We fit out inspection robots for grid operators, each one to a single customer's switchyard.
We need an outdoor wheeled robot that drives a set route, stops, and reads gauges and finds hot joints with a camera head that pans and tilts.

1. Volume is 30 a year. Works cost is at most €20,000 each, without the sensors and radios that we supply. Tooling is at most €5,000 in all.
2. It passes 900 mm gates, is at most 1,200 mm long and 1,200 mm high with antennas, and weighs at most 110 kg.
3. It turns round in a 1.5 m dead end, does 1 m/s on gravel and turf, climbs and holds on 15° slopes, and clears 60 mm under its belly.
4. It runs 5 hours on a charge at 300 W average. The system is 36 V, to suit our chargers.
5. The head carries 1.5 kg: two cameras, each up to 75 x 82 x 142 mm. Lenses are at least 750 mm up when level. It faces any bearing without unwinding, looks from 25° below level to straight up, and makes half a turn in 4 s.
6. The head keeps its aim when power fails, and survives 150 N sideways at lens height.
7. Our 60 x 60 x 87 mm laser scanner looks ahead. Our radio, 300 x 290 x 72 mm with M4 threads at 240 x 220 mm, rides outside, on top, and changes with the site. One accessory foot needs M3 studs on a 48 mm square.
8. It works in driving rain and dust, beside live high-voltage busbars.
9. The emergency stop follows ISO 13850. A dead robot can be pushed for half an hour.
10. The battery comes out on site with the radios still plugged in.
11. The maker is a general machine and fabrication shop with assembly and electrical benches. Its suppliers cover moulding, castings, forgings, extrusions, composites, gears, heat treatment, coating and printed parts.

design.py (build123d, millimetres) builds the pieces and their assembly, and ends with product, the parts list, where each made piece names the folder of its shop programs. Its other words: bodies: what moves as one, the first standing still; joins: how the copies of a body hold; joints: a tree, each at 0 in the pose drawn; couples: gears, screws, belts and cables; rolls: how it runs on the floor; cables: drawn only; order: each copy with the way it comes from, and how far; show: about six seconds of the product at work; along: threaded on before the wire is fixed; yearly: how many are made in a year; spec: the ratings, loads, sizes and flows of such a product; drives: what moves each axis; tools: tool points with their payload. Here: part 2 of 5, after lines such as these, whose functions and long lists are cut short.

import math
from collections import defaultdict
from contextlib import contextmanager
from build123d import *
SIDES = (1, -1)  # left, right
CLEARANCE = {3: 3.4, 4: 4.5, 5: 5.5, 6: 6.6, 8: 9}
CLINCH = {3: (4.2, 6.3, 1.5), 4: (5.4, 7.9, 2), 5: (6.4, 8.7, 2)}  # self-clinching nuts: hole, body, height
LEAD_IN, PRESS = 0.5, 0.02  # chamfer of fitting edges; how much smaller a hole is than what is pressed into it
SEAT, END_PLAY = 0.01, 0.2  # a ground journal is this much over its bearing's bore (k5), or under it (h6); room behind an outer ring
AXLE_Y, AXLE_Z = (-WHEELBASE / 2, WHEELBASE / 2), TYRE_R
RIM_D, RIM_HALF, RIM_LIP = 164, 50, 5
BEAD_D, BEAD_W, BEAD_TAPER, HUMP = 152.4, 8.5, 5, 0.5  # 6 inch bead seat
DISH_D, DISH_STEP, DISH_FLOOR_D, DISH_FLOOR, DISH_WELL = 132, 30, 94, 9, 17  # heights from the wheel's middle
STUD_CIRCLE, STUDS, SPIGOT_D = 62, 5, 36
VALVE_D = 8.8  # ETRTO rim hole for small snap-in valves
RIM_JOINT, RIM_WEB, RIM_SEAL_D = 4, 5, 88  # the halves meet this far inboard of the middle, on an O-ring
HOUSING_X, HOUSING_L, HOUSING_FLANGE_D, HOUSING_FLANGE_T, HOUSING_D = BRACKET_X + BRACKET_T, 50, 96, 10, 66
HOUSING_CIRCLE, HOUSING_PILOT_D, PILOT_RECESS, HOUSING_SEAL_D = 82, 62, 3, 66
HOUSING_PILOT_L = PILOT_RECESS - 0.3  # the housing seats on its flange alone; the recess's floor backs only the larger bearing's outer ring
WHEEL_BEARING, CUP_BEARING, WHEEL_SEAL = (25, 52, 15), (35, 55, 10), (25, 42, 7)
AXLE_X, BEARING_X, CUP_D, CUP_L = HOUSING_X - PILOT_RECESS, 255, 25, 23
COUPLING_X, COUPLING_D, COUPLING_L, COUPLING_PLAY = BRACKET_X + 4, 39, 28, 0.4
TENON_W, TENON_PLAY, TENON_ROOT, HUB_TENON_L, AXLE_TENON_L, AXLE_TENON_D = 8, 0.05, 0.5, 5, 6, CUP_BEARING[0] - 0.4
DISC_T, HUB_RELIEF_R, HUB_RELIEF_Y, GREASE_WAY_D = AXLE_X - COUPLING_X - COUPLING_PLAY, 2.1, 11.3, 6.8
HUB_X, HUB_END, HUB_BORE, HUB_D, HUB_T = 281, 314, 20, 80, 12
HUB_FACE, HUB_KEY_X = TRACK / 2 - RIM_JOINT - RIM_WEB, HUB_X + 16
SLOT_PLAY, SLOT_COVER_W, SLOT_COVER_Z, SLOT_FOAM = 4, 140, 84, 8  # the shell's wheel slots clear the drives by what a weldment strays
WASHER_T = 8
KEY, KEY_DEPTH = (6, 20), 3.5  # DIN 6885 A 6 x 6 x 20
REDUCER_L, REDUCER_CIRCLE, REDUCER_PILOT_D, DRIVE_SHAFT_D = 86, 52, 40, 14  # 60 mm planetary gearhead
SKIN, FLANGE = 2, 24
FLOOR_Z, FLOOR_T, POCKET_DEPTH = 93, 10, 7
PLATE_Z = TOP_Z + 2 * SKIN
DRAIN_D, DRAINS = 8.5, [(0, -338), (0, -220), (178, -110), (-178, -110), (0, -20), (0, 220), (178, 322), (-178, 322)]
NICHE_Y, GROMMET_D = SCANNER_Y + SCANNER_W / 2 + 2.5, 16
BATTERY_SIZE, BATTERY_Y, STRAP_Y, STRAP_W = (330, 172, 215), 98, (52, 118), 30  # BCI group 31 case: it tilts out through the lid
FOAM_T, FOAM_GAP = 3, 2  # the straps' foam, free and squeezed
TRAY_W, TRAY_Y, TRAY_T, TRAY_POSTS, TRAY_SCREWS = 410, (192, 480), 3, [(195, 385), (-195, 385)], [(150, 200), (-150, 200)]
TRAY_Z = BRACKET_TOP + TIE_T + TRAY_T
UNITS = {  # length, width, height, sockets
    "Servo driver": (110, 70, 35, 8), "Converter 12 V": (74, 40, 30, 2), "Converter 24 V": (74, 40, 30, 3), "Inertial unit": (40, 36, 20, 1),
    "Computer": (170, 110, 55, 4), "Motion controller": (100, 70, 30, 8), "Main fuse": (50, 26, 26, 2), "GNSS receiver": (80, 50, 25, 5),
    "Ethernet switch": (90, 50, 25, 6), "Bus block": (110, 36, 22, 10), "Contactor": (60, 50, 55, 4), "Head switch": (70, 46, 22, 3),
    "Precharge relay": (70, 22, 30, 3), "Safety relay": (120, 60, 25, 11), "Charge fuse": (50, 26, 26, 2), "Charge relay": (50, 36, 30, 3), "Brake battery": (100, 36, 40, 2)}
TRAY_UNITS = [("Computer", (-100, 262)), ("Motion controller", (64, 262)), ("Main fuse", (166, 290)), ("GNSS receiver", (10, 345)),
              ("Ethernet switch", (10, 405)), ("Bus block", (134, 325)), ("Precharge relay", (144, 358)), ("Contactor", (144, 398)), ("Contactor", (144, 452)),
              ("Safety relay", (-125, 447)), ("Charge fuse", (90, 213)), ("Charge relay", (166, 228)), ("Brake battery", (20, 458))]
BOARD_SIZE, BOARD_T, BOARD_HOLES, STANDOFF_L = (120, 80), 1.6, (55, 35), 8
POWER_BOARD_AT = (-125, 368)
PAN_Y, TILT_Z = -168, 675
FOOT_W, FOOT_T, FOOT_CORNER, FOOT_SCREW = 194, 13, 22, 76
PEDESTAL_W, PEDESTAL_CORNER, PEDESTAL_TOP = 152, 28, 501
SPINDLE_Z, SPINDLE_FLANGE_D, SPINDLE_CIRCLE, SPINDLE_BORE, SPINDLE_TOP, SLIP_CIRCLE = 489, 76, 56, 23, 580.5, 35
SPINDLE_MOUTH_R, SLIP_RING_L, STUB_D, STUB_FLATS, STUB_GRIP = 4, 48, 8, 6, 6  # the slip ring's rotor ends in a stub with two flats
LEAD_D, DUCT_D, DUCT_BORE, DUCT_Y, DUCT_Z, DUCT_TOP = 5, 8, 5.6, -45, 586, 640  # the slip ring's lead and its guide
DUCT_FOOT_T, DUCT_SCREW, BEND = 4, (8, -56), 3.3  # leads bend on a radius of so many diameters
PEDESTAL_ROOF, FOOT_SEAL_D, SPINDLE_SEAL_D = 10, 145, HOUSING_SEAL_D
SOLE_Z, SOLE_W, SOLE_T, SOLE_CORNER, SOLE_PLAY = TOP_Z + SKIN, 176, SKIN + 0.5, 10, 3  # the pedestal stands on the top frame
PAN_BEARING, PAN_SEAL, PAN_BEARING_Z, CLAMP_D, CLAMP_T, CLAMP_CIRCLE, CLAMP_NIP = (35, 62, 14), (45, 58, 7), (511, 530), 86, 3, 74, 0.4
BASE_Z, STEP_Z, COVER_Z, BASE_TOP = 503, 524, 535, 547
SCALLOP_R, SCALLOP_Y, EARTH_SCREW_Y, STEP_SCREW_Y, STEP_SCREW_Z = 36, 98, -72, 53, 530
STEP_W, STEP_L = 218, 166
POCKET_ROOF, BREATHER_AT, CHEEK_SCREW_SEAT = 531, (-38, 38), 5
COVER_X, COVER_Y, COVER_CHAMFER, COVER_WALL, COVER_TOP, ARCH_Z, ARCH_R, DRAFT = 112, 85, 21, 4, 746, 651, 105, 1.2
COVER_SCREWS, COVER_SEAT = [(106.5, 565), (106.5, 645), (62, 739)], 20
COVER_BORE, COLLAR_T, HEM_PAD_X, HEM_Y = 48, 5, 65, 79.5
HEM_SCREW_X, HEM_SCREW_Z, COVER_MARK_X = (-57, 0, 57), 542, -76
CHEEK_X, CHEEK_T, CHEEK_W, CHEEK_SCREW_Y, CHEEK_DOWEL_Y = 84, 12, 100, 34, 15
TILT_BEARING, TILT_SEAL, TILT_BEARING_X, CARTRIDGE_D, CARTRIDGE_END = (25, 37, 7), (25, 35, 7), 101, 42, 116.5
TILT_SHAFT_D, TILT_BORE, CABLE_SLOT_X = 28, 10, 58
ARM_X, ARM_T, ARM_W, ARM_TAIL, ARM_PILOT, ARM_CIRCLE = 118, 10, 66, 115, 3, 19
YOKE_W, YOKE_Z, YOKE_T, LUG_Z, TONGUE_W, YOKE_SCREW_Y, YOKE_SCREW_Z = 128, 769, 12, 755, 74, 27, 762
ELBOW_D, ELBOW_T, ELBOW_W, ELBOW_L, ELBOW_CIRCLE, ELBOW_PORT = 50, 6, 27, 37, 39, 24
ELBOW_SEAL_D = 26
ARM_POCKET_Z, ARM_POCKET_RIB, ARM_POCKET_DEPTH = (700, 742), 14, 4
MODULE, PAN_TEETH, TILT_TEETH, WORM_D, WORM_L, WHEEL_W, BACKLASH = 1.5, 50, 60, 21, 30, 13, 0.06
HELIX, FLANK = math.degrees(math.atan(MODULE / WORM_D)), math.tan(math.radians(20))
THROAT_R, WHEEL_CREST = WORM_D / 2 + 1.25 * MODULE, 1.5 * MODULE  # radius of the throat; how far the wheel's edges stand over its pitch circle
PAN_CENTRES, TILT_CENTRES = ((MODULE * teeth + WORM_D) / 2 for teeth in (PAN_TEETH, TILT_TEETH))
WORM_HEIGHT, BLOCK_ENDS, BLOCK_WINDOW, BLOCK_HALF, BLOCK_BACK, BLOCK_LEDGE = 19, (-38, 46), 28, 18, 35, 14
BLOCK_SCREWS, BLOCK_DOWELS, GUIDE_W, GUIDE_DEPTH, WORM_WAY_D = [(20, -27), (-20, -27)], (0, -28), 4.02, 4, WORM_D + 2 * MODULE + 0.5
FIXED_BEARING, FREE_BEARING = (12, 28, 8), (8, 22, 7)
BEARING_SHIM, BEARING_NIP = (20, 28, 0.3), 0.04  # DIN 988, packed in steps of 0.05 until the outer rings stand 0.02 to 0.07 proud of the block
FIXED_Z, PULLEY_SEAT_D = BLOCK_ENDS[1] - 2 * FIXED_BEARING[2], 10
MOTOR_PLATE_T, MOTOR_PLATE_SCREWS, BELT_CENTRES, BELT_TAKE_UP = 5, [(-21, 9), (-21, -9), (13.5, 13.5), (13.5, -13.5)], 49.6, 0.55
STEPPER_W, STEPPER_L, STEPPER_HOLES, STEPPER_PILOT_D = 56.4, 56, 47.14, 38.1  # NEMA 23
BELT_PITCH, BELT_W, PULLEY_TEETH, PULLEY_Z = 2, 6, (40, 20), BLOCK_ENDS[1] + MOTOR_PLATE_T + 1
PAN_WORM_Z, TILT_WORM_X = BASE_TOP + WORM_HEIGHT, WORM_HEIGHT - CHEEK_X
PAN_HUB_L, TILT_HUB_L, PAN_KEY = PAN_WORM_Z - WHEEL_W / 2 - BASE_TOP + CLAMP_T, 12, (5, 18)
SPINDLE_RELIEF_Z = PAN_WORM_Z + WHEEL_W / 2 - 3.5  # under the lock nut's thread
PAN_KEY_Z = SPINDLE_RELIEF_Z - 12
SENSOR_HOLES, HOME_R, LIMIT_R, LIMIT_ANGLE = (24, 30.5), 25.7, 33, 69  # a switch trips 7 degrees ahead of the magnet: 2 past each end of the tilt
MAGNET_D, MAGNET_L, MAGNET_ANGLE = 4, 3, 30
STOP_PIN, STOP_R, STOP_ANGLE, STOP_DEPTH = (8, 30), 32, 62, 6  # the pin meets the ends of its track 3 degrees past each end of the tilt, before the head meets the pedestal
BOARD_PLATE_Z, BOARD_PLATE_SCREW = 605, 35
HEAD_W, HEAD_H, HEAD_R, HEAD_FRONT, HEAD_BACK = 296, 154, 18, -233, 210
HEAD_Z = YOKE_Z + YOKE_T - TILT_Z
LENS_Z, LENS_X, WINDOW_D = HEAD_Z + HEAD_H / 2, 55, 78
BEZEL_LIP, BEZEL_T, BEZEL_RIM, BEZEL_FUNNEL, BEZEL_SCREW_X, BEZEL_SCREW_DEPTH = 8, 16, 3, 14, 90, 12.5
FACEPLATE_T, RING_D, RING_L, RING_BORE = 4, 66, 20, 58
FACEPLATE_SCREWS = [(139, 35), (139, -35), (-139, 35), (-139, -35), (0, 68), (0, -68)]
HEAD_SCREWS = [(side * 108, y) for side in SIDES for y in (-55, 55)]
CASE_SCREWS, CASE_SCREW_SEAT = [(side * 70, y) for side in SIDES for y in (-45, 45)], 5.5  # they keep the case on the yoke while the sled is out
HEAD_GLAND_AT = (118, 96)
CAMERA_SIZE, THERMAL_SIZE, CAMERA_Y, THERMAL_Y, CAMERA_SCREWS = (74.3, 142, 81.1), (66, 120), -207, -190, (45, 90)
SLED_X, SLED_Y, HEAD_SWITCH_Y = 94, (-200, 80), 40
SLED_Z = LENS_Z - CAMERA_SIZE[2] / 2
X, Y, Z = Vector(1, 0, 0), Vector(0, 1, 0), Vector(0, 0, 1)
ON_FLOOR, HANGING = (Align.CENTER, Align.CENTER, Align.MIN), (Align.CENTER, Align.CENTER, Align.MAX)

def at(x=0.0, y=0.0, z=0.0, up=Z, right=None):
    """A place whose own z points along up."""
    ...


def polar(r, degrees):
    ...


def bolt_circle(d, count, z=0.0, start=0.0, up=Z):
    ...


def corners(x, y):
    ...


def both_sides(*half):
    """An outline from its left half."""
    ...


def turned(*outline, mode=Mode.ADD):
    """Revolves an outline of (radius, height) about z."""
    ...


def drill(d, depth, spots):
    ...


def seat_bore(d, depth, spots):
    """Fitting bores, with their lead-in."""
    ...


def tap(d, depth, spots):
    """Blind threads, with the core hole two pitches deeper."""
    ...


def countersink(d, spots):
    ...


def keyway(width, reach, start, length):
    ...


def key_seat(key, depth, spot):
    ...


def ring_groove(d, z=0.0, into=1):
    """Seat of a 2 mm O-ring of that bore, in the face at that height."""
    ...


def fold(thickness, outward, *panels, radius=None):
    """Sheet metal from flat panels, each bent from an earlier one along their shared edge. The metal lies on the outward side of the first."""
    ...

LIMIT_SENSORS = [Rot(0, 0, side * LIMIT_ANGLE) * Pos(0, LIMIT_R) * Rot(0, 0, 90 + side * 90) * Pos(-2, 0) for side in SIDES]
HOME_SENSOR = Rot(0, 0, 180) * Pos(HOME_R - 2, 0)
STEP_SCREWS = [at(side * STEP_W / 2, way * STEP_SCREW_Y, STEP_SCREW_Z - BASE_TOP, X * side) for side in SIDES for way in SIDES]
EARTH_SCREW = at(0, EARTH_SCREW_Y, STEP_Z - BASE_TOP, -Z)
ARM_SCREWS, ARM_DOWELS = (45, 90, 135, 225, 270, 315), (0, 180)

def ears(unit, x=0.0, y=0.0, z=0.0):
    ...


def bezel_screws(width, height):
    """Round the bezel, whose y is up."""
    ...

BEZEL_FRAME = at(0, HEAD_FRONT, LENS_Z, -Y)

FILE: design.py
def make_tray():
    with BuildPart() as part:
        with BuildSketch():
            with Locations((0, sum(TRAY_Y) / 2)):
                RectangleRounded(TRAY_W, TRAY_Y[1] - TRAY_Y[0], 8)
            for (length, width), spot in [(BOARD_SIZE, POWER_BOARD_AT), *((UNITS[unit][:2], spot) for unit, spot in TRAY_UNITS if UNITS[unit][1] >= 50)]:
                with Locations(spot):  # air reaches the units from below
                    RectangleRounded(length - 24, width - 20, 8, mode=Mode.SUBTRACT)
        extrude(amount=-TRAY_T)
        drill(CLEARANCE[5], TRAY_T, [at(x, y) for x, y in TRAY_POSTS + TRAY_SCREWS])
        drill(CLINCH[4][0], TRAY_T, [spot for unit, (x, y) in TRAY_UNITS for spot in ears(unit, x, y)])
        drill(CLINCH[3][0], TRAY_T, [at(POWER_BOARD_AT[0] + x, POWER_BOARD_AT[1] + y) for x, y in corners(*BOARD_HOLES)])
    return part.part


def make_board():
    """The bare outline that the power board and the pan-tilt board share"""
    with BuildPart() as part:
        with BuildSketch():
            Rectangle(*BOARD_SIZE)
        extrude(amount=BOARD_T)
        drill(3.2, BOARD_T, [at(x, y, BOARD_T) for x, y in corners(*BOARD_HOLES)])
    return part.part


# Wheel drives
def make_bearing_housing():
    cup, bore, seal, pilot = (CUP_BEARING[1] - PRESS) / 2, (WHEEL_BEARING[1] - PRESS) / 2, WHEEL_SEAL[1] / 2, HOUSING_PILOT_D / 2 - 0.02
    first, second, c = CUP_BEARING[2] + 1 - PILOT_RECESS, BEARING_X - HOUSING_X, LEAD_IN
    shoulder = second + WHEEL_BEARING[2] + END_PLAY
    with BuildPart() as part:
        turned((cup + c, -HOUSING_PILOT_L), (pilot - c, -HOUSING_PILOT_L), (pilot, c - HOUSING_PILOT_L), (pilot, 0), (HOUSING_FLANGE_D / 2, 0),
               (HOUSING_FLANGE_D / 2, HOUSING_FLANGE_T), (HOUSING_D / 2, HOUSING_FLANGE_T), (HOUSING_D / 2, HOUSING_L - 1), (HOUSING_D / 2 - 1, HOUSING_L),
               (seal + c, HOUSING_L), (seal, HOUSING_L - c), (seal, shoulder), (bore, shoulder), (bore, second), (bore + c, second - 2), (bore + c, first + 2), (cup, first), (cup, c - HOUSING_PILOT_L))
        ring_groove(HOUSING_SEAL_D)
        drill(CLEARANCE[6], HOUSING_FLANGE_T, bolt_circle(HOUSING_CIRCLE, 4, HOUSING_FLANGE_T, 45))
    return part.part


def slot_cover(thickness, bore):
    """About the axle; x is up."""
    with BuildSketch() as outline:
        with Locations((SLOT_COVER_Z - AXLE_Z, 0)):
            Rectangle(AXLE_Z - SLOT_COVER_Z + SLOT_COVER_W / 2 - 3, SLOT_COVER_W, align=(Align.MIN, Align.CENTER))
        fillet(outline.vertices().group_by(Axis.X)[0], 5)
        fillet(outline.vertices().group_by(Axis.X)[-1], 60)
        Circle(bore / 2, mode=Mode.SUBTRACT)
    extrude(outline.sketch, thickness)


def make_slot_cover():
    """Screwed on with the bearing housing, it presses the gasket on the shell's wall and the floor's edge"""
    with BuildPart() as part:
        slot_cover(SKIN, HOUSING_D + 1)
        drill(CLEARANCE[6], SKIN, bolt_circle(HOUSING_CIRCLE, 4, SKIN, 45))
    return part.part


def make_slot_gasket():
    with BuildPart() as part:
        slot_cover(SLOT_FOAM, HOUSING_FLANGE_D - 0.5)
    return part.part


def make_coupling_hub():
    """An Oldham coupling of hub, disc and axle takes up 0.3 of offset between the gearhead and the wheel's bearings.
    This hub sits on the gearhead's keyed shaft and reaches into the axle's cup; its two tenons lie along y"""
    r, flank = CUP_D / 2 - 0.5, (TENON_W - TENON_PLAY) / 2
    with BuildPart() as part:
        with BuildSketch():
            Circle(COUPLING_D / 2)
            Rectangle(2 * flank, 2 * COUPLING_D, mode=Mode.INTERSECT)
        extrude(amount=HUB_TENON_L)
        turned((0, 0), (r, 0), (r, COUPLING_L - 1), (r - 1, COUPLING_L), (0, COUPLING_L))
        drill(2 * HUB_RELIEF_R, HUB_TENON_L + COUPLING_PLAY, [at(x, y, 0, -Z) for x, y in corners(flank + HUB_RELIEF_R, HUB_RELIEF_Y)])  # rounds the tenons' roots
        seat_bore(DRIVE_SHAFT_D + 0.02, COUPLING_L, [at(up=-Z)])
        keyway(5, DRIVE_SHAFT_D / 2 + 2.3, 0, COUPLING_L)
    return part.part


def make_coupling_disc():
    """A hardened ring with two ground slots, crossed, in which the tenons of hub and axle slide greased.
    The slots reach past each other, so that each quarter of the ring is pressed between two tenons"""
    with BuildPart() as part:
        with BuildSketch():
            Circle(COUPLING_D / 2)
            Circle(CUP_D / 2, mode=Mode.SUBTRACT)
        extrude(amount=DISC_T)
        for plane, face, depth in ((Plane.XZ, 0, HUB_TENON_L + COUPLING_PLAY), (Plane.YZ, DISC_T, AXLE_TENON_L)):
            with BuildSketch(plane):
                with Locations((0, face)):
                    RectangleRounded(TENON_W, 2 * depth, TENON_ROOT)
            extrude(amount=COUPLING_D, both=True, mode=Mode.SUBTRACT)
    return part.part


def make_axle():
    """The inner end is a cup, inside the larger bearing, whose wall runs on as two tenons. With the end screw out, the coupling is greased through the bore"""
    cup, seat, end, c = (CUP_BEARING[0] + SEAT) / 2, (WHEEL_BEARING[0] + SEAT) / 2, HUB_BORE / 2 - 0.01, LEAD_IN
    collar, shoulder, hub, length = CUP_BEARING[2], BEARING_X - AXLE_X, HUB_X - AXLE_X, HUB_END - 1 - AXLE_X
    tenon = AXLE_TENON_D / 2
    with BuildPart() as part:
        turned((0, -AXLE_TENON_L), (tenon, -AXLE_TENON_L), (tenon, 0), (cup, cup - tenon), (cup, collar), (cup + 2, collar), (cup + 2, collar + 3), (16, collar + 7), (16, shoulder), (seat, shoulder),
               (seat, hub - c), (seat - c, hub), (end, hub), (end, length - c), (end - c, length), (0, length))
        with BuildSketch(Plane.YZ):
            with Locations(*both_sides(((TENON_W - TENON_PLAY) / 2 + tenon, 0))):
                RectangleRounded(AXLE_TENON_D, 2 * AXLE_TENON_L, TENON_ROOT, align=(Align.CENTER, Align.MAX))
        extrude(amount=AXLE_TENON_D, both=True, mode=Mode.SUBTRACT)
        drill(CUP_D, AXLE_TENON_L + CUP_L, [at(z=-AXLE_TENON_L, up=-Z)])
        drill(GREASE_WAY_D, length, [at(z=length)])
        drill(8, 19, [at(z=length)])
        key_seat(KEY, KEY_DEPTH, at(HUB_BORE / 2, 0, HUB_KEY_X - AXLE_X, X, Z))
    return part.part


def make_hub():
    bore, spigot, c = HUB_BORE / 2, SPIGOT_D / 2 - 0.05, LEAD_IN
    face, length = HUB_FACE - HUB_X, HUB_END - HUB_X
    with BuildPart() as part:
        turned((bore + c, 0), (18, 0), (18, face - HUB_T), (HUB_D / 2, face - HUB_T), (HUB_D / 2, face), (spigot, face), (spigot, length - 1), (spigot - 1, length),
               (bore + c, length), (bore, length - c), (bore, c))
        keyway(KEY[0], bore + 2.8, 0, length)
        drill(8, HUB_T, bolt_circle(STUD_CIRCLE, STUDS, face))
    return part.part


def make_end_washer():
    with BuildPart() as part:
        turned((4.5, 0), (14, 0), (14, WASHER_T - 1), (13, WASHER_T), (8.96, WASHER_T), (4.5, WASHER_T - 4.46))
    return part.part


def rim_half(joint, web, dish):
    """z runs from the wheel's middle toward this half's flange. The bead sits on a tapered seat, between the flange and a hump.
    joint and web: the faces of the disc in the middle; dish: the open side, from the flange's face down to the web."""
    spigot, bead, lip = SPIGOT_D / 2, BEAD_D / 2, RIM_HALF - RIM_LIP
    toe, well = lip - BEAD_W, DISH_FLOOR_D / 2 + 3
    with BuildSketch(Plane.XZ) as section:
        Polygon((spigot, joint + LEAD_IN), (spigot + LEAD_IN, joint), (well, joint), (well, web + 5 if joint < 0 else joint + 1), (bead + HUMP, toe - 4), (bead + HUMP, toe - 2),
                (bead - BEAD_W * math.tan(math.radians(BEAD_TAPER)), toe), (bead, lip), (RIM_D / 2, lip), (RIM_D / 2, RIM_HALF - 1), (RIM_D / 2 - 1, RIM_HALF),
                *dish, (spigot + LEAD_IN, web), (spigot, web - LEAD_IN), align=None)
        fillet(section.vertices().filter_by(lambda v: abs(v.Y - lip) < 1e-3), 2)
    revolve(section.sketch, Axis.Z)
    drill(CLEARANCE[8], web - joint, bolt_circle(STUD_CIRCLE, STUDS, web))


VALVE_LEAN = math.degrees(math.atan2(DISH_STEP - DISH_WELL, (DISH_D - DISH_FLOOR_D) / 2))
VALVE_SEAT = Rot(0, 0, 180 / STUDS) * Pos((DISH_D + DISH_FLOOR_D) / 4, 0, (DISH_STEP + DISH_WELL) / 2) * Rot(0, -VALVE_LEAN, 0)


def rim_screws(z, up=Z):
    """They hold the halves together against the air, from inboard, where the hub's flange covers them while the wheel is on."""
    return bolt_circle(STUD_CIRCLE, STUDS, z, 180 / STUDS, up)


def make_outer_rim():
    mouth, floor = DISH_D / 2, DISH_FLOOR_D / 2
    with BuildPart() as part:
        rim_half(-RIM_JOINT, DISH_FLOOR, [(mouth + 1, RIM_HALF), (mouth, RIM_HALF - 1), (mouth, DISH_STEP), (floor, DISH_WELL), (floor, DISH_FLOOR + 1), (floor - 1, DISH_FLOOR)])
        drill(VALVE_D, 8, [VALVE_SEAT * Pos(0, 0, 1)])
        tap(5, 8.5, rim_screws(-RIM_JOINT, -Z))
    return part.part


def make_inner_rim():
    mouth, web = BEAD_D / 2 - 4, RIM_JOINT + RIM_WEB
    with BuildPart() as part:
        rim_half(RIM_JOINT, web, [(mouth + 1, RIM_HALF), (mouth, RIM_HALF - 1), (mouth, 32.5), (DISH_FLOOR_D / 2 + 2, web)])
        ring_groove(RIM_SEAL_D, RIM_JOINT)
        drill(CLEARANCE[5], RIM_WEB, rim_screws(web))
        countersink(5, rim_screws(web))
    return part.part


# Pan-tilt unit
def octagon(width, depth, corner):
    with BuildSketch() as outline:
        Rectangle(width, depth)
        chamfer(outline.vertices(), corner)
    return outline.sketch


def make_pedestal():
    foot, height, seat = (z - SOLE_Z for z in (PLATE_Z + FOOT_T, PEDESTAL_TOP, SPINDLE_Z))
    with BuildPart() as part:
        extrude(octagon(SOLE_W, SOLE_W, SOLE_CORNER), SOLE_T)
        extrude(Pos(0, 0, SOLE_T) * octagon(FOOT_W, FOOT_W, FOOT_CORNER), foot - SOLE_T)
        extrude(octagon(PEDESTAL_W, PEDESTAL_W, PEDESTAL_CORNER), height)
        drill(CLEARANCE[8], foot, [at(x, y, foot) for x, y in corners(FOOT_SCREW, FOOT_SCREW)])
        drill(136, seat - PEDESTAL_ROOF, [at(up=-Z)])
        ring_groove(FOOT_SEAL_D)
        seat_bore(SPINDLE_FLANGE_D, height - seat, [at(z=height)])
        ring_groove(SPINDLE_SEAL_D, seat, -1)
        drill(46, height, [at(z=height)])
        drill(CLEARANCE[5], PEDESTAL_ROOF, bolt_circle(SPINDLE_CIRCLE, 6, seat))
    return part.part


def make_spindle():
    """Stands still; the slip ring sits in its bore, whose mouth is rounded"""
    bore, flange, land, seat, c = SPINDLE_BORE / 2, SPINDLE_FLANGE_D / 2 - 0.05, PAN_SEAL[0] / 2, PAN_BEARING[0] / 2, LEAD_IN
    step, shoulder, relief, top = (z - SPINDLE_Z for z in (PEDESTAL_TOP, PAN_BEARING_Z[0], SPINDLE_RELIEF_Z, SPINDLE_TOP))
    with BuildPart() as part:
        turned((bore, 0), (flange - c, 0), (flange, c), (flange, step), (land, step), (land, shoulder - c), (land - c, shoulder), (seat, shoulder), (seat, relief),
               (seat - 1.2, relief), (seat - 1.2, relief + 3), (seat, relief + 3), (seat, top - 1), (seat - 1, top), (bore, top))
        fillet(part.edges().group_by(Axis.Z)[-1].sort_by(SortBy.RADIUS)[0], SPINDLE_MOUTH_R)
        tap(5, 7.5, bolt_circle(SPINDLE_CIRCLE, 6, up=-Z))  # blind, inside the O-ring
        tap(3, 7, bolt_circle(SLIP_CIRCLE, 3, up=-Z))
        key_seat(PAN_KEY, 3, at(seat, 0, PAN_KEY_Z - SPINDLE_Z, X, Z))
    return part.part


def make_cable_guide():
    """Stands on the pan base. It carries the slip ring's lead out of the standing spindle, clear of all that moves,
    and its socket turns the rotor by the flats, loosely, so that the lead bears no torque"""
    stub, bend, run, top = SPINDLE_Z + SLIP_RING_L - BASE_TOP, BEND * LEAD_D, DUCT_Z - BASE_TOP, DUCT_TOP - BASE_TOP
    with BuildPart() as part:
        with BuildLine(Plane.YZ) as duct:
            FilletPolyline((0, stub), (0, run), (DUCT_Y, run), (DUCT_Y, top), radius=bend)
        with BuildSketch():
            with Locations((0, DUCT_Y + 2)):
                RectangleRounded(28, 19, 3, align=(Align.CENTER, Align.MAX))
        extrude(amount=DUCT_FOOT_T)
        with Locations((0, DUCT_Y + 2)):  # post
            Box(12, 6.2, run + bend + 4, align=(Align.CENTER, Align.MAX, Align.MIN))
        with Locations((0, 0, stub - STUB_GRIP)):
            Cylinder(STUB_D / 2 + 2, STUB_GRIP + 3, align=ON_FLOOR)
        for d, mode in ((DUCT_D, Mode.ADD), (DUCT_BORE, Mode.SUBTRACT)):
            with BuildSketch(Plane.XY.offset(stub)):
                Circle(d / 2)
            sweep(path=duct.line, mode=mode)
        with BuildSketch(Plane.XY.offset(stub - STUB_GRIP)):
            Circle(STUB_D / 2 + 0.25)
            Rectangle(STUB_FLATS + 0.5, 2 * STUB_D, mode=Mode.INTERSECT)
        extrude(amount=STUB_GRIP + 0.5, mode=Mode.SUBTRACT)
        drill(CLEARANCE[3], DUCT_FOOT_T, [at(x, y, DUCT_FOOT_T) for x, y in both_sides(DUCT_SCREW)])
    return part.part


def make_bearing_spacer():
    with BuildPart() as part:
        with BuildSketch():
            Circle(PAN_BEARING[1] / 2 - 0.1)
            Circle(27.5, mode=Mode.SUBTRACT)
        extrude(amount=PAN_BEARING_Z[1] - PAN_BEARING_Z[0] - PAN_BEARING[2])
    return part.part


def make_bearing_clamp():
    with BuildPart() as part:
        with BuildSketch():
            Circle(CLAMP_D / 2 - 0.3)
            Circle(27.5, mode=Mode.SUBTRACT)
        extrude(amount=-CLAMP_T)
        drill(CLEARANCE[3], CLAMP_T, bolt_circle(CLAMP_CIRCLE, 4, start=45))
        countersink(3, bolt_circle(CLAMP_CIRCLE, 4, start=45))
    return part.part


def make_pan_base():
    """The turning floor of the housing; z = 0 is its top."""
    bottom, step, ledge, seat = (z - BASE_TOP for z in (BASE_Z, STEP_Z, COVER_Z, PAN_BEARING_Z[0]))
    recess = CLAMP_T + CLAMP_NIP  # the clamp bears on the outer rings, not on its floor
    with BuildPart() as part:
        extrude(octagon(210, 2 * HEM_Y, 18), ledge)
        extrude(Pos(0, 0, ledge) * octagon(STEP_W, STEP_L, 22), step - ledge)
        with BuildSketch(Plane.XY.offset(step)):
            Rectangle(164, 144)
            with Locations((0, SCALLOP_Y), (0, -SCALLOP_Y)):
                Circle(SCALLOP_R, mode=Mode.SUBTRACT)
        extrude(amount=bottom - step)
        with BuildSketch(Plane.XY.offset(bottom)) as pocket:  # lightening pocket
            Circle(67)
            with Locations((0, SCALLOP_Y), (0, -SCALLOP_Y)):
                Circle(SCALLOP_R + 4, mode=Mode.SUBTRACT)
            fillet(pocket.vertices().filter_by(lambda v: abs(v.Y) > 1), 10)
            Circle(40, mode=Mode.SUBTRACT)
        extrude(amount=POCKET_ROOF - BASE_Z, mode=Mode.SUBTRACT)
        drill(6, BASE_TOP - POCKET_ROOF, [at(*BREATHER_AT)])
        drill(CLAMP_D, recess, [at()])
        seat_bore(PAN_BEARING[1], -seat - recess, [at(z=-recess)])
        seat_bore(PAN_SEAL[1], -bottom, [at(z=bottom, up=-Z)])
        tap(3, 7, bolt_circle(CLAMP_CIRCLE, 4, -recess, 45))
        tap(3, 6, [HOME_SENSOR * Pos(x, 0) for x in SENSOR_HOLES])
        tap(5, 12, [at(PAN_CENTRES - across, along) for along, across in BLOCK_SCREWS])
        drill(4 - PRESS, 10, [at(PAN_CENTRES - across) for across in BLOCK_DOWELS])
        drill(CLEARANCE[5], -step, [at(x, y) for x, y in corners(CHEEK_X + CHEEK_T / 2, CHEEK_SCREW_Y)])
        drill(10, CHEEK_SCREW_SEAT, [at(x, y, step, -Z) for x, y in corners(CHEEK_X + CHEEK_T / 2, CHEEK_SCREW_Y)])
        tap(3, 7, [at(x, y) for x, y in both_sides(DUCT_SCREW)])
        tap(5, 9.5, [EARTH_SCREW])
        tap(3, 9, STEP_SCREWS)  # threads for a sun shield
        countersink(3, STEP_SCREWS)
        drill(4 - PRESS, 9, [at(x, y) for x, y in corners(CHEEK_X + CHEEK_T / 2, CHEEK_DOWEL_Y)])
        tap(3, 7, [at(x, side * HEM_Y, HEM_SCREW_Z - BASE_TOP, Y * side) for x in HEM_SCREW_X for side in SIDES])
    return part.part


def make_tilt_cheek():
    """One pattern for both sides; the origin is on the tilt axis and y is up"""
    foot, half = BASE_TOP - TILT_Z, CHEEK_W / 2
    with BuildPart() as part:
        with BuildSketch():
            Polygon(*both_sides((half, foot), (half, 15), (22, 43)), align=None)
        extrude(amount=CHEEK_T)
        seat_bore(CARTRIDGE_D, CHEEK_T, [at(z=CHEEK_T), at(up=-Z)])
        drill(5, CHEEK_T, [at(along, across - TILT_CENTRES, CHEEK_T) for along, across in BLOCK_SCREWS])
        drill(4 - PRESS, CHEEK_T, [at(0, across - TILT_CENTRES, CHEEK_T) for across in BLOCK_DOWELS])
        with BuildSketch(Plane.XY.offset(CHEEK_T)):  # track of the stop pin
            SlotArc(Edge.make_circle(STOP_R, start_angle=270 - STOP_ANGLE, end_angle=270 + STOP_ANGLE), STOP_PIN[0] + 1)
        extrude(amount=-STOP_DEPTH, mode=Mode.SUBTRACT)
        drill(3, CHEEK_T, [sensor * Pos(x, 0, CHEEK_T) for sensor in LIMIT_SENSORS for x in SENSOR_HOLES])
        tap(5, 14, [at(side * CHEEK_SCREW_Y, foot, CHEEK_T / 2, -Y) for side in SIDES])
        drill(4.02, 10, [at(side * CHEEK_DOWEL_Y, foot, CHEEK_T / 2, -Y) for side in SIDES])
        tap(4, 10, [at(-half, BOARD_PLATE_Z - TILT_Z + side * BOARD_PLATE_SCREW, CHEEK_T / 2, -X) for side in SIDES])
    return part.part


def make_cartridge():
    """Pressed into a cheek; holds the tilt bearing and its seal"""
    r, bore, seal, c = (CARTRIDGE_D + 0.08) / 2, (TILT_BEARING[1] - PRESS) / 2, TILT_SEAL[1] / 2, LEAD_IN
    seat, end = TILT_BEARING_X - CHEEK_X, CARTRIDGE_END - CHEEK_X
    shoulder, relief = seat + TILT_BEARING[2] + END_PLAY, bore + 0.3
    with BuildPart() as part:
        turned((relief + c, -3), (25, -3), (25, 0), (r, 0), (r, CHEEK_T), (r - 0.2, CHEEK_T + 1), (r - 0.2, end - c), (r - 0.2 - c, end), (seal + c, end), (seal, end - c),
               (seal, shoulder), (bore, shoulder), (bore, seat), (relief, seat - 2), (relief, c - 3))
    return part.part

def make_tilt_shaft():
    """z is the robot's x and y is up; the head's cable enters by the slot and leaves by the left end"""
    end, seat, r, c = ARM_X + ARM_PILOT, (TILT_BEARING[0] + SEAT) / 2, TILT_SHAFT_D / 2 - 0.01, LEAD_IN
    half = [(0, end), (seat - c, end), (seat, end - c), (seat, TILT_BEARING_X), (r - c, TILT_BEARING_X), (r, TILT_BEARING_X - c)]
    with BuildPart() as part:
        turned(*half, *((radius, -z) for radius, z in reversed(half)))
        drill(TILT_BORE, end - CABLE_SLOT_X + 14, [at(z=end)])
        key_seat((TILT_BORE + 0.6, 34), TILT_SHAFT_D / 2, at(0, TILT_SHAFT_D / 2, CABLE_SLOT_X, Y, Z))
        key_seat(KEY, KEY_DEPTH, at(0, TILT_SHAFT_D / 2, TILT_WORM_X + TILT_HUB_L / 2, Y, Z))
        for side in SIDES:
            tap(3, 10, [at(*polar(ARM_CIRCLE / 2, angle), side * end, Z * side) for angle in ARM_SCREWS])
            drill(2.5 - PRESS, 8, [at(*polar(ARM_CIRCLE / 2, angle), side * end, Z * side) for angle in ARM_DOWELS])
    return part.part


def tooth_gap(teeth, z):
    """What the worm, with its backlash and tip clearance, sweeps out of the wheel at that height, about +x."""
    pitch, centres = MODULE * teeth / 2, (MODULE * teeth + WORM_D) / 2
    root, crest = math.sqrt(THROAT_R ** 2 - z ** 2), WORM_D / 2 - WHEEL_CREST

    def flank(way, y):
        """Radius and angle at which the worm's flank, y from its axis, touches the wheel."""
        r = math.hypot(y, z)
        along = way * (math.pi * MODULE / 4 + BACKLASH / 2 + (WORM_D / 2 - r) * FLANK) + MODULE / 2 * math.atan2(z, y)
        touch = (y - WORM_D / 2) / (way * FLANK * y / r + MODULE / 2 * z / r ** 2)
        return math.hypot(centres - y, touch), math.degrees(math.atan2(touch, centres - y) + (along - touch) / pitch)

    first, second = ([(*polar(*spot), z) for spot in ((centres - root, flank(way, root)[1]), flank(way, (root + crest) / 2), flank(way, crest))] for way in SIDES)
    return Face(Wire([Edge.make_three_point_arc(*first), Edge.make_line(first[2], second[2]), Edge.make_three_point_arc(*second[::-1]), Edge.make_line(second[0], first[0])]))


def worm_wheel(teeth, bore, hub_d, hub_l, toothed):
    """The hub stands on top. The throat wraps the worm, so that each flank bears along a line; right-hand teeth about z = 0, the first on +x."""
    pitch = MODULE * teeth / 2
    with BuildSketch(Plane.XZ) as rim:
        Rectangle(pitch + WHEEL_CREST, WHEEL_W, align=(Align.MIN, Align.CENTER))
        with Locations((pitch + MODULE + THROAT_R, 0)):
            Circle(THROAT_R, mode=Mode.SUBTRACT)
    revolve(rim.sketch, Axis.Z)
    with Locations((0, 0, WHEEL_W / 2)):
        Cylinder(hub_d / 2, hub_l, align=ON_FLOOR)
    seat_bore(bore, WHEEL_W + hub_l, [at(z=WHEEL_W / 2 + hub_l), at(z=-WHEEL_W / 2, up=-Z)])
    if toothed:
        gap = loft([tooth_gap(teeth, (WHEEL_W + 0.2) * i / 6) for i in range(-3, 4)], mode=Mode.PRIVATE)
        with PolarLocations(0, teeth, 180 / teeth):
            add(gap, mode=Mode.SUBTRACT)


def make_pan_wheel(toothed=True):
    with BuildPart() as part:
        worm_wheel(PAN_TEETH, PAN_BEARING[0] + 0.05, 44, PAN_HUB_L, toothed)
        keyway(PAN_KEY[0], PAN_BEARING[0] / 2 + 2.3, -WHEEL_W / 2, WHEEL_W + PAN_HUB_L)
        drill(MAGNET_D + 0.05, MAGNET_L, [at(-HOME_R, 0, WHEEL_W / 2)])
    return part.part


TILT_MAGNET, TILT_PIN = polar(LIMIT_R, MAGNET_ANGLE), polar(STOP_R, MAGNET_ANGLE + 180)


def make_tilt_wheel(toothed=True):
    with BuildPart() as part:
        worm_wheel(TILT_TEETH, TILT_SHAFT_D, 44, TILT_HUB_L, toothed)
        keyway(KEY[0], TILT_SHAFT_D / 2 + 2.8, -WHEEL_W / 2, WHEEL_W + TILT_HUB_L)
        drill(5, 12, [at(0, 22, (WHEEL_W + TILT_HUB_L) / 2, Y)])
        drill(MAGNET_D + 0.05, MAGNET_L, [at(*TILT_MAGNET, -WHEEL_W / 2, -Z)])
        drill(STOP_PIN[0] - PRESS, WHEEL_W, [at(*TILT_PIN, -WHEEL_W / 2, -Z)])
    return part.part


WORM_NUT_Z, WORM_END = PULLEY_Z + 15, PULLEY_Z + 26


def make_worm(threaded=True):
    """Single start, right hand, self-locking at its lead angle of 4 degrees"""
    lead, tip, root = math.pi * MODULE, WORM_D / 2 + MODULE, WORM_D / 2 - 1.25 * MODULE
    (first, last), c = BLOCK_ENDS, LEAD_IN
    free, fixed, seat = (FREE_BEARING[0] + SEAT / 2) / 2, (FIXED_BEARING[0] - SEAT / 2) / 2, (PULLEY_SEAT_D - 3 * SEAT) / 2
    with BuildPart() as groove:
        with BuildSketch(Plane.XZ):
            Polygon(*((r, way * (lead / 4 + (r - WORM_D / 2) * FLANK)) for r, way in ((root, -1), (tip + 0.3, -1), (tip + 0.3, 1), (root, 1))), align=None)
        sweep(path=Edge.make_helix(lead, lead, WORM_D / 2), is_frenet=True)
    with BuildPart() as part:
        turned((0, first), (free - c, first), (free, first + c), (free, first + FREE_BEARING[2]), (6, first + FREE_BEARING[2]), (6, -WORM_L / 2 - 2), (8, -WORM_L / 2), (tip, -WORM_L / 2), (tip, WORM_L / 2),
               (8, WORM_L / 2), (8, FIXED_Z), (fixed, FIXED_Z), (fixed, last - 2), (seat, last - 1), (seat, WORM_NUT_Z - 2 - c), (seat - c, WORM_NUT_Z - 2), (3.1, WORM_NUT_Z - 2), (3.1, WORM_NUT_Z),
               (4, WORM_NUT_Z), (4, WORM_END - 0.8), (3.2, WORM_END), (0, WORM_END))
        for turn in range(-4, 4) if threaded else ():
            add(Pos(0, 0, turn * lead) * groove.part, mode=Mode.SUBTRACT)
    return part.part


def make_worm_block():
    """The worm lies along x, its wheel toward +y, and the foot is screwed down toward -z.
    Two dowels in the groove take the thrust, and the block slides on them to set the mesh"""
    first, last = BLOCK_ENDS
    with BuildPart() as part:
        with BuildSketch(Plane.XY.offset(-WORM_HEIGHT)):
            with Locations((first, -BLOCK_BACK)):
                Rectangle(last - first, BLOCK_BACK + BLOCK_HALF, align=(Align.MIN, Align.MIN))
        extrude(amount=WORM_HEIGHT + BLOCK_HALF)
        with BuildSketch(Plane.XY.offset(BLOCK_LEDGE - WORM_HEIGHT)):
            Polygon(*both_sides((BLOCK_WINDOW, -BLOCK_BACK), (BLOCK_WINDOW, BLOCK_HALF - 2), (BLOCK_WINDOW + 2, BLOCK_HALF)), align=None)
        extrude(amount=WORM_HEIGHT + BLOCK_HALF, mode=Mode.SUBTRACT)
        with BuildSketch(Plane.XY.offset(-THROAT_R - 0.4)) as trough:  # holds the grease that the worm dips into
            Polygon(*both_sides((BLOCK_WINDOW, -BLOCK_HALF), (BLOCK_WINDOW, BLOCK_HALF - 2), (BLOCK_WINDOW + 2, BLOCK_HALF)), align=None)
            fillet(trough.vertices().group_by(Axis.Y)[0], 5.2)
        extrude(amount=WORM_HEIGHT, mode=Mode.SUBTRACT)
        with Locations((0, 0, -WORM_HEIGHT)):
            Box(GUIDE_W, 2 * BLOCK_BACK, GUIDE_DEPTH, align=ON_FLOOR, mode=Mode.SUBTRACT)
        seat_bore(FREE_BEARING[1] + 0.02, -first - BLOCK_WINDOW, [at(first, up=-X)])
        drill(WORM_WAY_D, last - BLOCK_WINDOW, [at(last, up=X)])
        seat_bore(FIXED_BEARING[1], last - FIXED_Z + BEARING_SHIM[2] - BEARING_NIP, [at(last, up=X)])
        tap(4, 7, [at(last, y, z, X) for y, z in MOTOR_PLATE_SCREWS])
        drill(CLEARANCE[5] + 0.6, WORM_HEIGHT, [at(x, y) for x, y in BLOCK_SCREWS])
    return part.part


def make_motor_plate():
    """Nips the outer rings of the worm's bearing pair, and carries the stepper, which slides on its screws to tension the belt"""
    with BuildPart() as part:
        with BuildSketch():
            with Locations((0, 0.5 - WORM_HEIGHT)):
                RectangleRounded(57, 96.5, 3, align=(Align.CENTER, Align.MIN))
            Circle(11.5, mode=Mode.SUBTRACT)
            with Locations((0, BELT_CENTRES)):
                Circle(STEPPER_PILOT_D / 2 + BELT_TAKE_UP, mode=Mode.SUBTRACT)
        extrude(amount=MOTOR_PLATE_T)
        drill(4, MOTOR_PLATE_T, [at(x, BELT_CENTRES + y, MOTOR_PLATE_T) for x, y in corners(STEPPER_HOLES / 2, STEPPER_HOLES / 2)])
        drill(CLEARANCE[4], MOTOR_PLATE_T, [at(x, y, MOTOR_PLATE_T) for x, y in MOTOR_PLATE_SCREWS])
        countersink(4, [at(x, y, MOTOR_PLATE_T) for x, y in MOTOR_PLATE_SCREWS])
    return part.part


def make_board_plate():
    """Ties the cheeks together and carries the pan-tilt board"""
    with BuildPart() as part:
        with BuildSketch():
            RectangleRounded(2 * (CHEEK_X + CHEEK_T), 86, 3)
        extrude(amount=SKIN)
        drill(CLEARANCE[4], SKIN, [at(x, y, SKIN) for x, y in corners(CHEEK_X + CHEEK_T / 2, BOARD_PLATE_SCREW)])
        drill(CLINCH[3][0], SKIN, [at(x, y, SKIN) for x, y in corners(*BOARD_HOLES)])
    return part.part


def cover_body(wall, start):
    """The arched, chamfered half of the housing, or with a wall the room inside it. y is up from the tilt axis, z the way out of the sand."""
    slope, spring = math.tan(math.radians(DRAFT)), ARCH_Z - TILT_Z
    centre, bottom = COVER_Y - ARCH_R, COVER_Z - TILT_Z - 2 * wall

    def section(x, inset):
        r, crown = ARCH_R - inset, COVER_TOP - TILT_Z - inset
        end = math.degrees(math.asin((crown - 0.7 - spring) / r))
        arc = [(x, spring + polar(r, angle)[1], centre + polar(r, angle)[0]) for angle in (0, end / 2, end)]
        line = [arc[2], (x, crown, start), (x, bottom, start), (x, bottom + (COVER_Y - inset) * slope, COVER_Y - inset), arc[0]]
        return Face(Wire([Edge.make_three_point_arc(*arc), *(Edge.make_line(a, b) for a, b in zip(line, line[1:]))]))

    flat, side = COVER_X - COVER_CHAMFER - 0.4 * wall, COVER_X - wall + 0.5
    with BuildPart() as body:
        loft([section(x, wall + max(abs(x) - flat, 0)) for x in (-side, -flat, flat, side)], ruled=True)
        for way in SIDES:
            split(bisect_by=Plane((way * (COVER_X - wall), 0, 0), z_dir=(way, 0, slope)), keep=Keep.BOTTOM)
    return body.part


def make_cover(stock=0.0, machined=True):
    """Front and rear are one casting: its screws enter on one side and are received on the other. stock is added to the joint face and the pad."""
    screws = [(side * x, z - TILT_Z, side, 90 if x < COVER_X - COVER_CHAMFER else 90 - 90 * side) for x, z in COVER_SCREWS for side in SIDES]
    with BuildPart() as groove:  # the way to a screw's head
        with BuildSketch():
            SlotCenterPoint((10, 0), (0, 0), 11.2)
        extrude(amount=COVER_Y + 1 - COVER_SEAT, taper=-DRAFT)
        fillet(groove.edges().group_by(Axis.Z)[0], 2)
    with BuildPart() as room:
        add(cover_body(COVER_WALL, -stock - 1))
        with Locations(*((x, y, -stock - 2) for x, y, _, _ in screws)):
            Cone(8.5, 10.5, COVER_Y + 3, align=ON_FLOOR, mode=Mode.SUBTRACT)
    with BuildPart() as part:
        add(cover_body(0, -stock))
        add(room.part, mode=Mode.SUBTRACT)
        with Locations(*(Pos(x, y, COVER_SEAT) * Rot(0, 0, turn) for x, y, _, turn in screws)):
            add(groove.part, mode=Mode.SUBTRACT)
        Cylinder(COVER_BORE / 2, 3 * COVER_X, rotation=(0, 90, 0), mode=Mode.SUBTRACT)
        Box(3 * COVER_X, COVER_BORE, stock + 1, align=HANGING, mode=Mode.SUBTRACT)
        with BuildSketch(Plane.YZ):  # pad that bears on the base
            with Locations((HEM_SCREW_Z - TILT_Z, HEM_Y)):
                Polygon((-4.5, -stock), (4, -stock), (4, 0), (14, 3), (-4.5, 3), align=None)
        extrude(amount=HEM_PAD_X, both=True)
        if machined:
            for x, y, side, _ in screws:
                drill(CLEARANCE[4] if side > 0 else 4, COVER_SEAT, [at(x, y, COVER_SEAT)])
            hem = [at(x, HEM_SCREW_Z - TILT_Z, COVER_Y) for x in HEM_SCREW_X]
            drill(CLEARANCE[3], COVER_Y - HEM_Y, hem)
            countersink(3, hem)
            drill(2, 1.5, [at(COVER_MARK_X, ARCH_Z - TILT_Z - 1, COVER_Y)])
    return part.part


def make_foam_collar():
    """Stretched over a cartridge; the covers close on it and squeeze it by a third"""
    return make_ring(CARTRIDGE_D - 1, COVER_BORE + 3, COLLAR_T)


def make_arm(side):
    """The origin is on the tilt axis and y is up. The left arm passes the cable and takes the elbow."""
    lug, tongue = LUG_Z - TILT_Z, YOKE_Z - TILT_Z
    with BuildPart() as part:
        with BuildSketch() as outline:
            Polygon(*both_sides((ARM_W / 2, -ARM_TAIL), (ARM_W / 2, 8), (YOKE_W / 2, lug - 0.2), (TONGUE_W / 2 - 0.1, lug - 0.2), (TONGUE_W / 2 - 0.1, tongue)), align=None)
            fillet(outline.vertices().group_by(Axis.Y)[0], 8)
            fillet(outline.vertices().filter_by(lambda v: v.Y == 8), 30)
            with Locations(*both_sides((TONGUE_W / 2 + 2, lug - 0.2))):  # cutter relief at the tongue's root
                Circle(2.1, mode=Mode.SUBTRACT)
        extrude(amount=ARM_T)
        with BuildSketch() as pocket:  # in the inner face, along the taper
            Polygon(*both_sides(*((ARM_W / 2 + (YOKE_W - ARM_W) / 2 * (z - TILT_Z - 8) / (lug - 8) - ARM_POCKET_RIB, z - TILT_Z) for z in ARM_POCKET_Z)), align=None)
            fillet(pocket.vertices(), 5.2)
        extrude(amount=ARM_POCKET_DEPTH, mode=Mode.SUBTRACT)
        seat_bore(TILT_BEARING[0] + 0.04, ARM_PILOT, [at(up=-Z)])
        screws = [at(*polar(ARM_CIRCLE / 2, angle), ARM_T) for angle in ARM_SCREWS]
        drill(3.2, ARM_T, screws)
        drill(5.8, 3.2, screws)
        drill(2.52, ARM_T, [at(*polar(ARM_CIRCLE / 2, angle), ARM_T) for angle in ARM_DOWELS])
        yoke = [at(way * YOKE_SCREW_Y, YOKE_SCREW_Z - TILT_Z, ARM_T) for way in SIDES]
        drill(CLEARANCE[5], ARM_T, yoke)
        drill(10, 4, yoke)
        drill(4, ARM_T, [at(x, y - 78.5, ARM_T) for x, y in corners(13, 24.5)])  # threads for a lamp or counterweight
        if side > 0:
            drill(TILT_BORE, ARM_T, [at(z=ARM_T)])
            drill(4, ARM_T, bolt_circle(ELBOW_CIRCLE, 4, ARM_T))
    return part.part


def make_yoke():
    """Bridges the arms under the head; z = 0 is the underside of its plate."""
    lug = LUG_Z - YOKE_Z
    with BuildPart() as part:
        Box(2 * (ARM_X + ARM_T), YOKE_W, YOKE_T, align=ON_FLOOR)
        with BuildSketch() as lugs:
            with Locations((ARM_X, 0)):
                Rectangle(12, 90, align=(Align.MAX, Align.CENTER))
                Rectangle(ARM_T, YOKE_W, align=(Align.MIN, Align.CENTER))
                fillet(lugs.vertices().filter_by(lambda v: v.X == ARM_X and abs(v.Y) == 45), 3.2)
                Rectangle(ARM_T, TONGUE_W, align=(Align.MIN, Align.CENTER), mode=Mode.SUBTRACT)
                with Locations((0, TONGUE_W / 2 - 3.2), (0, 3.2 - TONGUE_W / 2)):
                    Circle(3.2, mode=Mode.SUBTRACT)
            mirror(about=Plane.YZ)
        extrude(amount=-lug, dir=-Z)
        drill(5, 12, [at(x, y, YOKE_SCREW_Z - YOKE_Z, X * math.copysign(1, x)) for x, y in corners(ARM_X, YOKE_SCREW_Y)])
        drill(CLEARANCE[5], YOKE_T, [at(x, y, YOKE_T) for x, y in HEAD_SCREWS + CASE_SCREWS])
        drill(10, CASE_SCREW_SEAT, [at(x, y, 0, -Z) for x, y in CASE_SCREWS])
    return part.part


def make_elbow():
    with BuildPart() as part:
        Cylinder(ELBOW_D / 2, ELBOW_T, align=ON_FLOOR)
        with BuildSketch():
            RectangleRounded(ELBOW_W, ELBOW_W, 7)
        extrude(amount=ELBOW_L)
        drill(15, ELBOW_L - 4, [at(up=-Z)])
        ring_groove(ELBOW_SEAL_D)
        drill(12, ELBOW_W / 2, [at(ELBOW_W / 2, 0, ELBOW_PORT, X)])  # M12 x 1.5 for the socket
        drill(CLEARANCE[4], ELBOW_T, bolt_circle(ELBOW_CIRCLE, 4, ELBOW_T))
    return part.part


# Head
def make_head_case():
    """One sheet, rolled at four corners and welded along the bottom."""
    x, low, high, front = HEAD_W / 2 - SKIN, HEAD_Z + SKIN, HEAD_Z + HEAD_H - SKIN, HEAD_FRONT + BEZEL_LIP
    line = both_sides((0.15, low), (x, low), (x, high))
    with BuildPart() as part:
        fold(SKIN, -Z, *([(a, front, b), (c, front, d), (c, HEAD_BACK, d), (a, HEAD_BACK, b)] for (a, b), (c, d) in zip(line, line[1:])), radius=HEAD_R - SKIN)
        drill(CLEARANCE[3], SKIN, [BEZEL_FRAME * Pos(0, 0, -BEZEL_SCREW_DEPTH) * spot for spot in bezel_screws(HEAD_W, HEAD_H)])
        drill(CLEARANCE[5], SKIN, [at(x, y, low) for x, y in HEAD_SCREWS])
        drill(CLINCH[5][0], SKIN, [at(x, y, low) for x, y in CASE_SCREWS])
        drill(16.4, SKIN, [at(*HEAD_GLAND_AT, low)])
    return part.part


def make_head_back():
    with BuildPart() as part:
        with BuildSketch():
            RectangleRounded(HEAD_W - 2 * SKIN - 0.1, HEAD_H - 2 * SKIN - 0.1, HEAD_R - SKIN)
        extrude(amount=SKIN)
    return part.part


def make_bezel():
    """z = 0 is its front, and y is up."""
    spigot = (HEAD_W - 2 * SKIN - 0.8, HEAD_H - 2 * SKIN - 0.8)
    mouth = (HEAD_W - 2 * BEZEL_RIM, HEAD_H - 2 * BEZEL_RIM, BEZEL_FUNNEL + 3.2)
    throat = (mouth[0] - 2 * BEZEL_FUNNEL, mouth[1] - 2 * BEZEL_FUNNEL, mouth[2] - BEZEL_FUNNEL)
    with BuildPart() as part:
        with BuildSketch():
            RectangleRounded(HEAD_W, HEAD_H, HEAD_R)
        extrude(amount=-BEZEL_LIP)
        with BuildSketch():
            RectangleRounded(*spigot, HEAD_R - SKIN)
        extrude(amount=-BEZEL_T)
        for z, size in ((0, mouth), (-BEZEL_FUNNEL, throat), (-BEZEL_T, throat)):
            with BuildSketch(Plane.XY.offset(z)):
                RectangleRounded(*size)
        loft(ruled=True, mode=Mode.SUBTRACT)
        tap(3, 6, [Pos(0, 0, -BEZEL_SCREW_DEPTH) * spot for spot in bezel_screws(*spigot)])
        tap(3, 5, [at(x, y, -BEZEL_T, -Z) for x, y in FACEPLATE_SCREWS])
    return part.part


def make_faceplate():
    with BuildPart() as part:
        with BuildSketch():
            RectangleRounded(HEAD_W - 8, HEAD_H - 8, HEAD_R - 4)
        extrude(amount=-FACEPLATE_T)
        drill(WINDOW_D, FACEPLATE_T, [at(-LENS_X)])
        drill(WINDOW_D + 12, 2, [at(-LENS_X, 0, -FACEPLATE_T, -Z)])  # seat of the glass
        drill(RING_D + 0.1, FACEPLATE_T, [at(LENS_X)])
        drill(CLEARANCE[3], FACEPLATE_T, [at(x, y) for x, y in FACEPLATE_SCREWS])
    return part.part


def make_lens_ring():
    """Hood of the thermal imager, with the germanium window at its far end."""
    bore, seat = RING_BORE / 2, RING_BORE / 2 + 2.2
    with BuildPart() as part:
        turned((bore + 1, 2), (WINDOW_D / 2 - 1, 2), (WINDOW_D / 2, 1), (WINDOW_D / 2, 0), (RING_D / 2, 0), (RING_D / 2, -RING_L), (seat, -RING_L), (seat, 2 - RING_L),
               (bore, 2 - RING_L), (bore, 1))
    return part.part


CAMERA_FEET = [(x, front + y) for x, front in ((-LENS_X, CAMERA_Y), (LENS_X, THERMAL_Y)) for y in CAMERA_SCREWS]


def make_camera_sled():
    line = both_sides((SLED_X + FLANGE, HEAD_Z + SKIN), (SLED_X, HEAD_Z + SKIN), (SLED_X, SLED_Z - SKIN))
    with BuildPart() as part:
        fold(SKIN, Z, *([(a, SLED_Y[0], b), (c, SLED_Y[0], d), (c, SLED_Y[1], d), (a, SLED_Y[1], b)] for (a, b), (c, d) in zip(line, line[1:])))
        drill(CLINCH[5][0], SKIN, [at(x, y, HEAD_Z + 2 * SKIN) for x, y in HEAD_SCREWS])
        drill(CLEARANCE[4], SKIN, [at(x, y, SLED_Z) for x, y in CAMERA_FEET])
        drill(CLINCH[4][0], SKIN, ears("Head switch", 0, HEAD_SWITCH_Y, SLED_Z))
    return part.part


# Standard parts
def make_screw(standard, d, length):
    """The origin is the face that bears on the work; the shank points to -z."""
    r, c = d / 2, min(0.12 * d, 0.6)
    shank = [(0, -length), (r - c, -length), (r, c - length)]
    with BuildPart() as part:
        if standard == "ISO4762":
            head, top, key = {3: 2.75, 4: 3.5, 5: 4.25, 6: 5, 8: 6.5}[d], d, {3: 2.5, 4: 3, 5: 4, 6: 5, 8: 6}[d]
            turned(*shank, (r, 0), (head, 0), (head, 0.9 * d), (0.9 * head, d), (0, d))
        elif standard == "ISO7380":
            head, top, key = min(0.95 * d, 7), 0.55 * d, {3: 2, 4: 2.5, 5: 3, 8: 5}[d]
            turned(*shank, (r, 0), (head, 0), (head, 0.15 * top), (0.88 * head, 0.45 * top), (0.42 * head, top), (0, top))
        elif standard == "ISO10642":
            top, key = 0, {3: 2, 4: 2.5, 5: 3, 8: 5}[d]
            turned(*shank, (r, -0.62 * d), (1.12 * d, 0), (0, 0))
        else:
            top, key = 0, d / 2
            turned(*shank, (r, 0), (0, 0))
        with BuildSketch(Plane.XY.offset(top)):
            RegularPolygon(key / 2, 6, major_radius=False)
        extrude(amount=-0.45 * d, mode=Mode.SUBTRACT)
    return part.part


def make_tapping_screw():
    with BuildPart() as part:
        turned((0, -9.5), (0.3, -9.5), (1.45, -7.2), (1.45, 0), (2.75, 0), (2.75, 1.4), (1.8, 2.4), (0, 2.4))
        with Locations((0, 0, 2.4)):
            Box(2.8, 0.7, 1.3, align=HANGING, mode=Mode.SUBTRACT)
            Box(0.7, 2.8, 1.3, align=HANGING, mode=Mode.SUBTRACT)
    return part.part


def make_ring(bore, outside, width):
    with BuildPart() as part:
        Cylinder(outside / 2, width, align=ON_FLOOR)
        if bore:
            Cylinder(bore / 2, width, align=ON_FLOOR, mode=Mode.SUBTRACT)
    return part.part


def make_bearing_ring(size, inner):
    bore, outside, width = size
    race, c = (bore + (0.42 if size == PAN_BEARING else 0.32) * (outside - bore)) / 2, 0.3 if width < 10 else 0.6
    race, seat, edge = (race, bore / 2, bore / 2 + c) if inner else (race + 0.1, outside / 2, outside / 2 - c)
    with BuildPart() as part:
        turned((race, 0), (edge, 0), (seat, c), (seat, width - c), (edge, width), (race, width))
    return part.part


def make_lip_seal(size):
    """Its rubber coat is 0.3 larger than its bore (ISO 6194)."""
    bore, outside, width = size[0] / 2, (size[1] + 0.3) / 2, size[2]
    with BuildPart() as part:
        turned((outside, 0), (outside, width), (bore + 0.8, width), (bore, 2), (bore + 0.8, 1), (bore + 1.6, 1), (bore + 2.2, width - 1.5), (outside - 1.5, width - 1.5), (outside - 1.5, 0))
    return part.part


def make_o_ring(d):
    with BuildPart() as part:
        Torus(d / 2 + 1, 1)
    return part.part


def make_nut(d, flats, height):
    with BuildPart() as part:
        with BuildSketch():
            RegularPolygon(flats / 2, 6, major_radius=False)
            Circle(d / 2, mode=Mode.SUBTRACT)
        extrude(amount=height)
    return part.part


def make_nylon_insert_nut():
    with BuildPart() as part:
        add(make_nut(8, 13, 6.8))
        turned((4, 6.8), (6.1, 6.8), (5.2, 9.2), (4, 9.2))
    return part.part


def make_grommet():
    with BuildPart() as part:
        turned((5.8, -1.5), (9.5, -1.5), (9.5, 0), (GROMMET_D / 2, 0), (GROMMET_D / 2, SKIN), (9.5, SKIN), (9.5, SKIN + 1.5), (5.8, SKIN + 1.5))
    return part.part


def make_drain_valve():
    """A duckbill, whose lips point along z."""
    skin = FLOOR_T - POCKET_DEPTH
    with BuildPart() as part:
        turned((0, -skin - 0.6), (DRAIN_D / 2, -skin - 0.6), (DRAIN_D / 2 + 0.7, -skin), (DRAIN_D / 2, -skin), (DRAIN_D / 2, 0), (7, 0), (7, 1.5), (4, 1.5), (4, 9), (0, 9))
        with BuildSketch(Plane.XZ):
            Polygon((0.8, 9), (4, 3), (4, 9), align=None)
            mirror(about=Plane.YZ)
        extrude(amount=4, both=True, mode=Mode.SUBTRACT)
        drill(5, skin + 3, [at(z=-skin - 0.6, up=-Z)])
        Box(0.3, 5, 18, mode=Mode.SUBTRACT)
    return part.part


def make_breather():
    with BuildPart() as part:
        add(make_nut(2, 10, 5))
        turned((1, -7), (2.5, -7), (3, -6.5), (3, 0), (1, 0))
    return part.part


def make_cable_clamp(width, height):
    """The leads pass along x."""
    with BuildPart() as part:
        Box(12, width, height, align=ON_FLOOR)
        with Locations((0, 0, 3)):
            Box(12, width - 4, height - 5, align=ON_FLOOR, mode=Mode.SUBTRACT)
    return part.part


def make_strap_pad():
    with BuildPart() as part:
        Box(200, STRAP_W, FOAM_T, align=HANGING)
    return part.part


def make_lock_nut():
    with BuildPart() as part:
        add(make_ring(PAN_BEARING[0], 52, 8))
        with PolarLocations(26, 4, 45):
            Box(4, 5, 8, align=ON_FLOOR, mode=Mode.SUBTRACT)
    return part.part


def make_clinch_nut(d):
    shank, body, height = CLINCH[d]
    with BuildPart() as part:
        turned((d / 2, -0.9), (shank / 2, -0.9), (shank / 2, 0), (body / 2, 0), (body / 2, height), (d / 2, height))
    return part.part


def make_dowel(d, length):
    c = 0.1 * d
    with BuildPart() as part:
        turned((0, 0), (d / 2 - c, 0), (d / 2, c), (d / 2, length - c), (d / 2 - c, length), (0, length))
    return part.part


def make_key(size):
    with BuildPart() as part:
        with BuildSketch():
            SlotOverall(size[1], size[0])
        extrude(amount=size[0])
    return part.part


def make_gland():
    with BuildPart() as part:
        add(make_nut(9, 19, 3.5))
        turned((4.5, -8), (8, -8), (8, 0), (7.6, 0), (7.6, 5.5), (10.6, 5.5), (10.6, 19), (7.6, 25), (4.5, 25))
    return part.part


SPACER_L = TRAY_Z - TRAY_T - FLOOR_Z


def make_tray_spacer():
    with BuildPart() as part:
        with BuildSketch():
            RegularPolygon(5, 6, major_radius=False)
        extrude(amount=SPACER_L)
        Cylinder(2.5, 10, align=HANGING)
        drill(5, 12, [at(z=SPACER_L)])
    return part.part
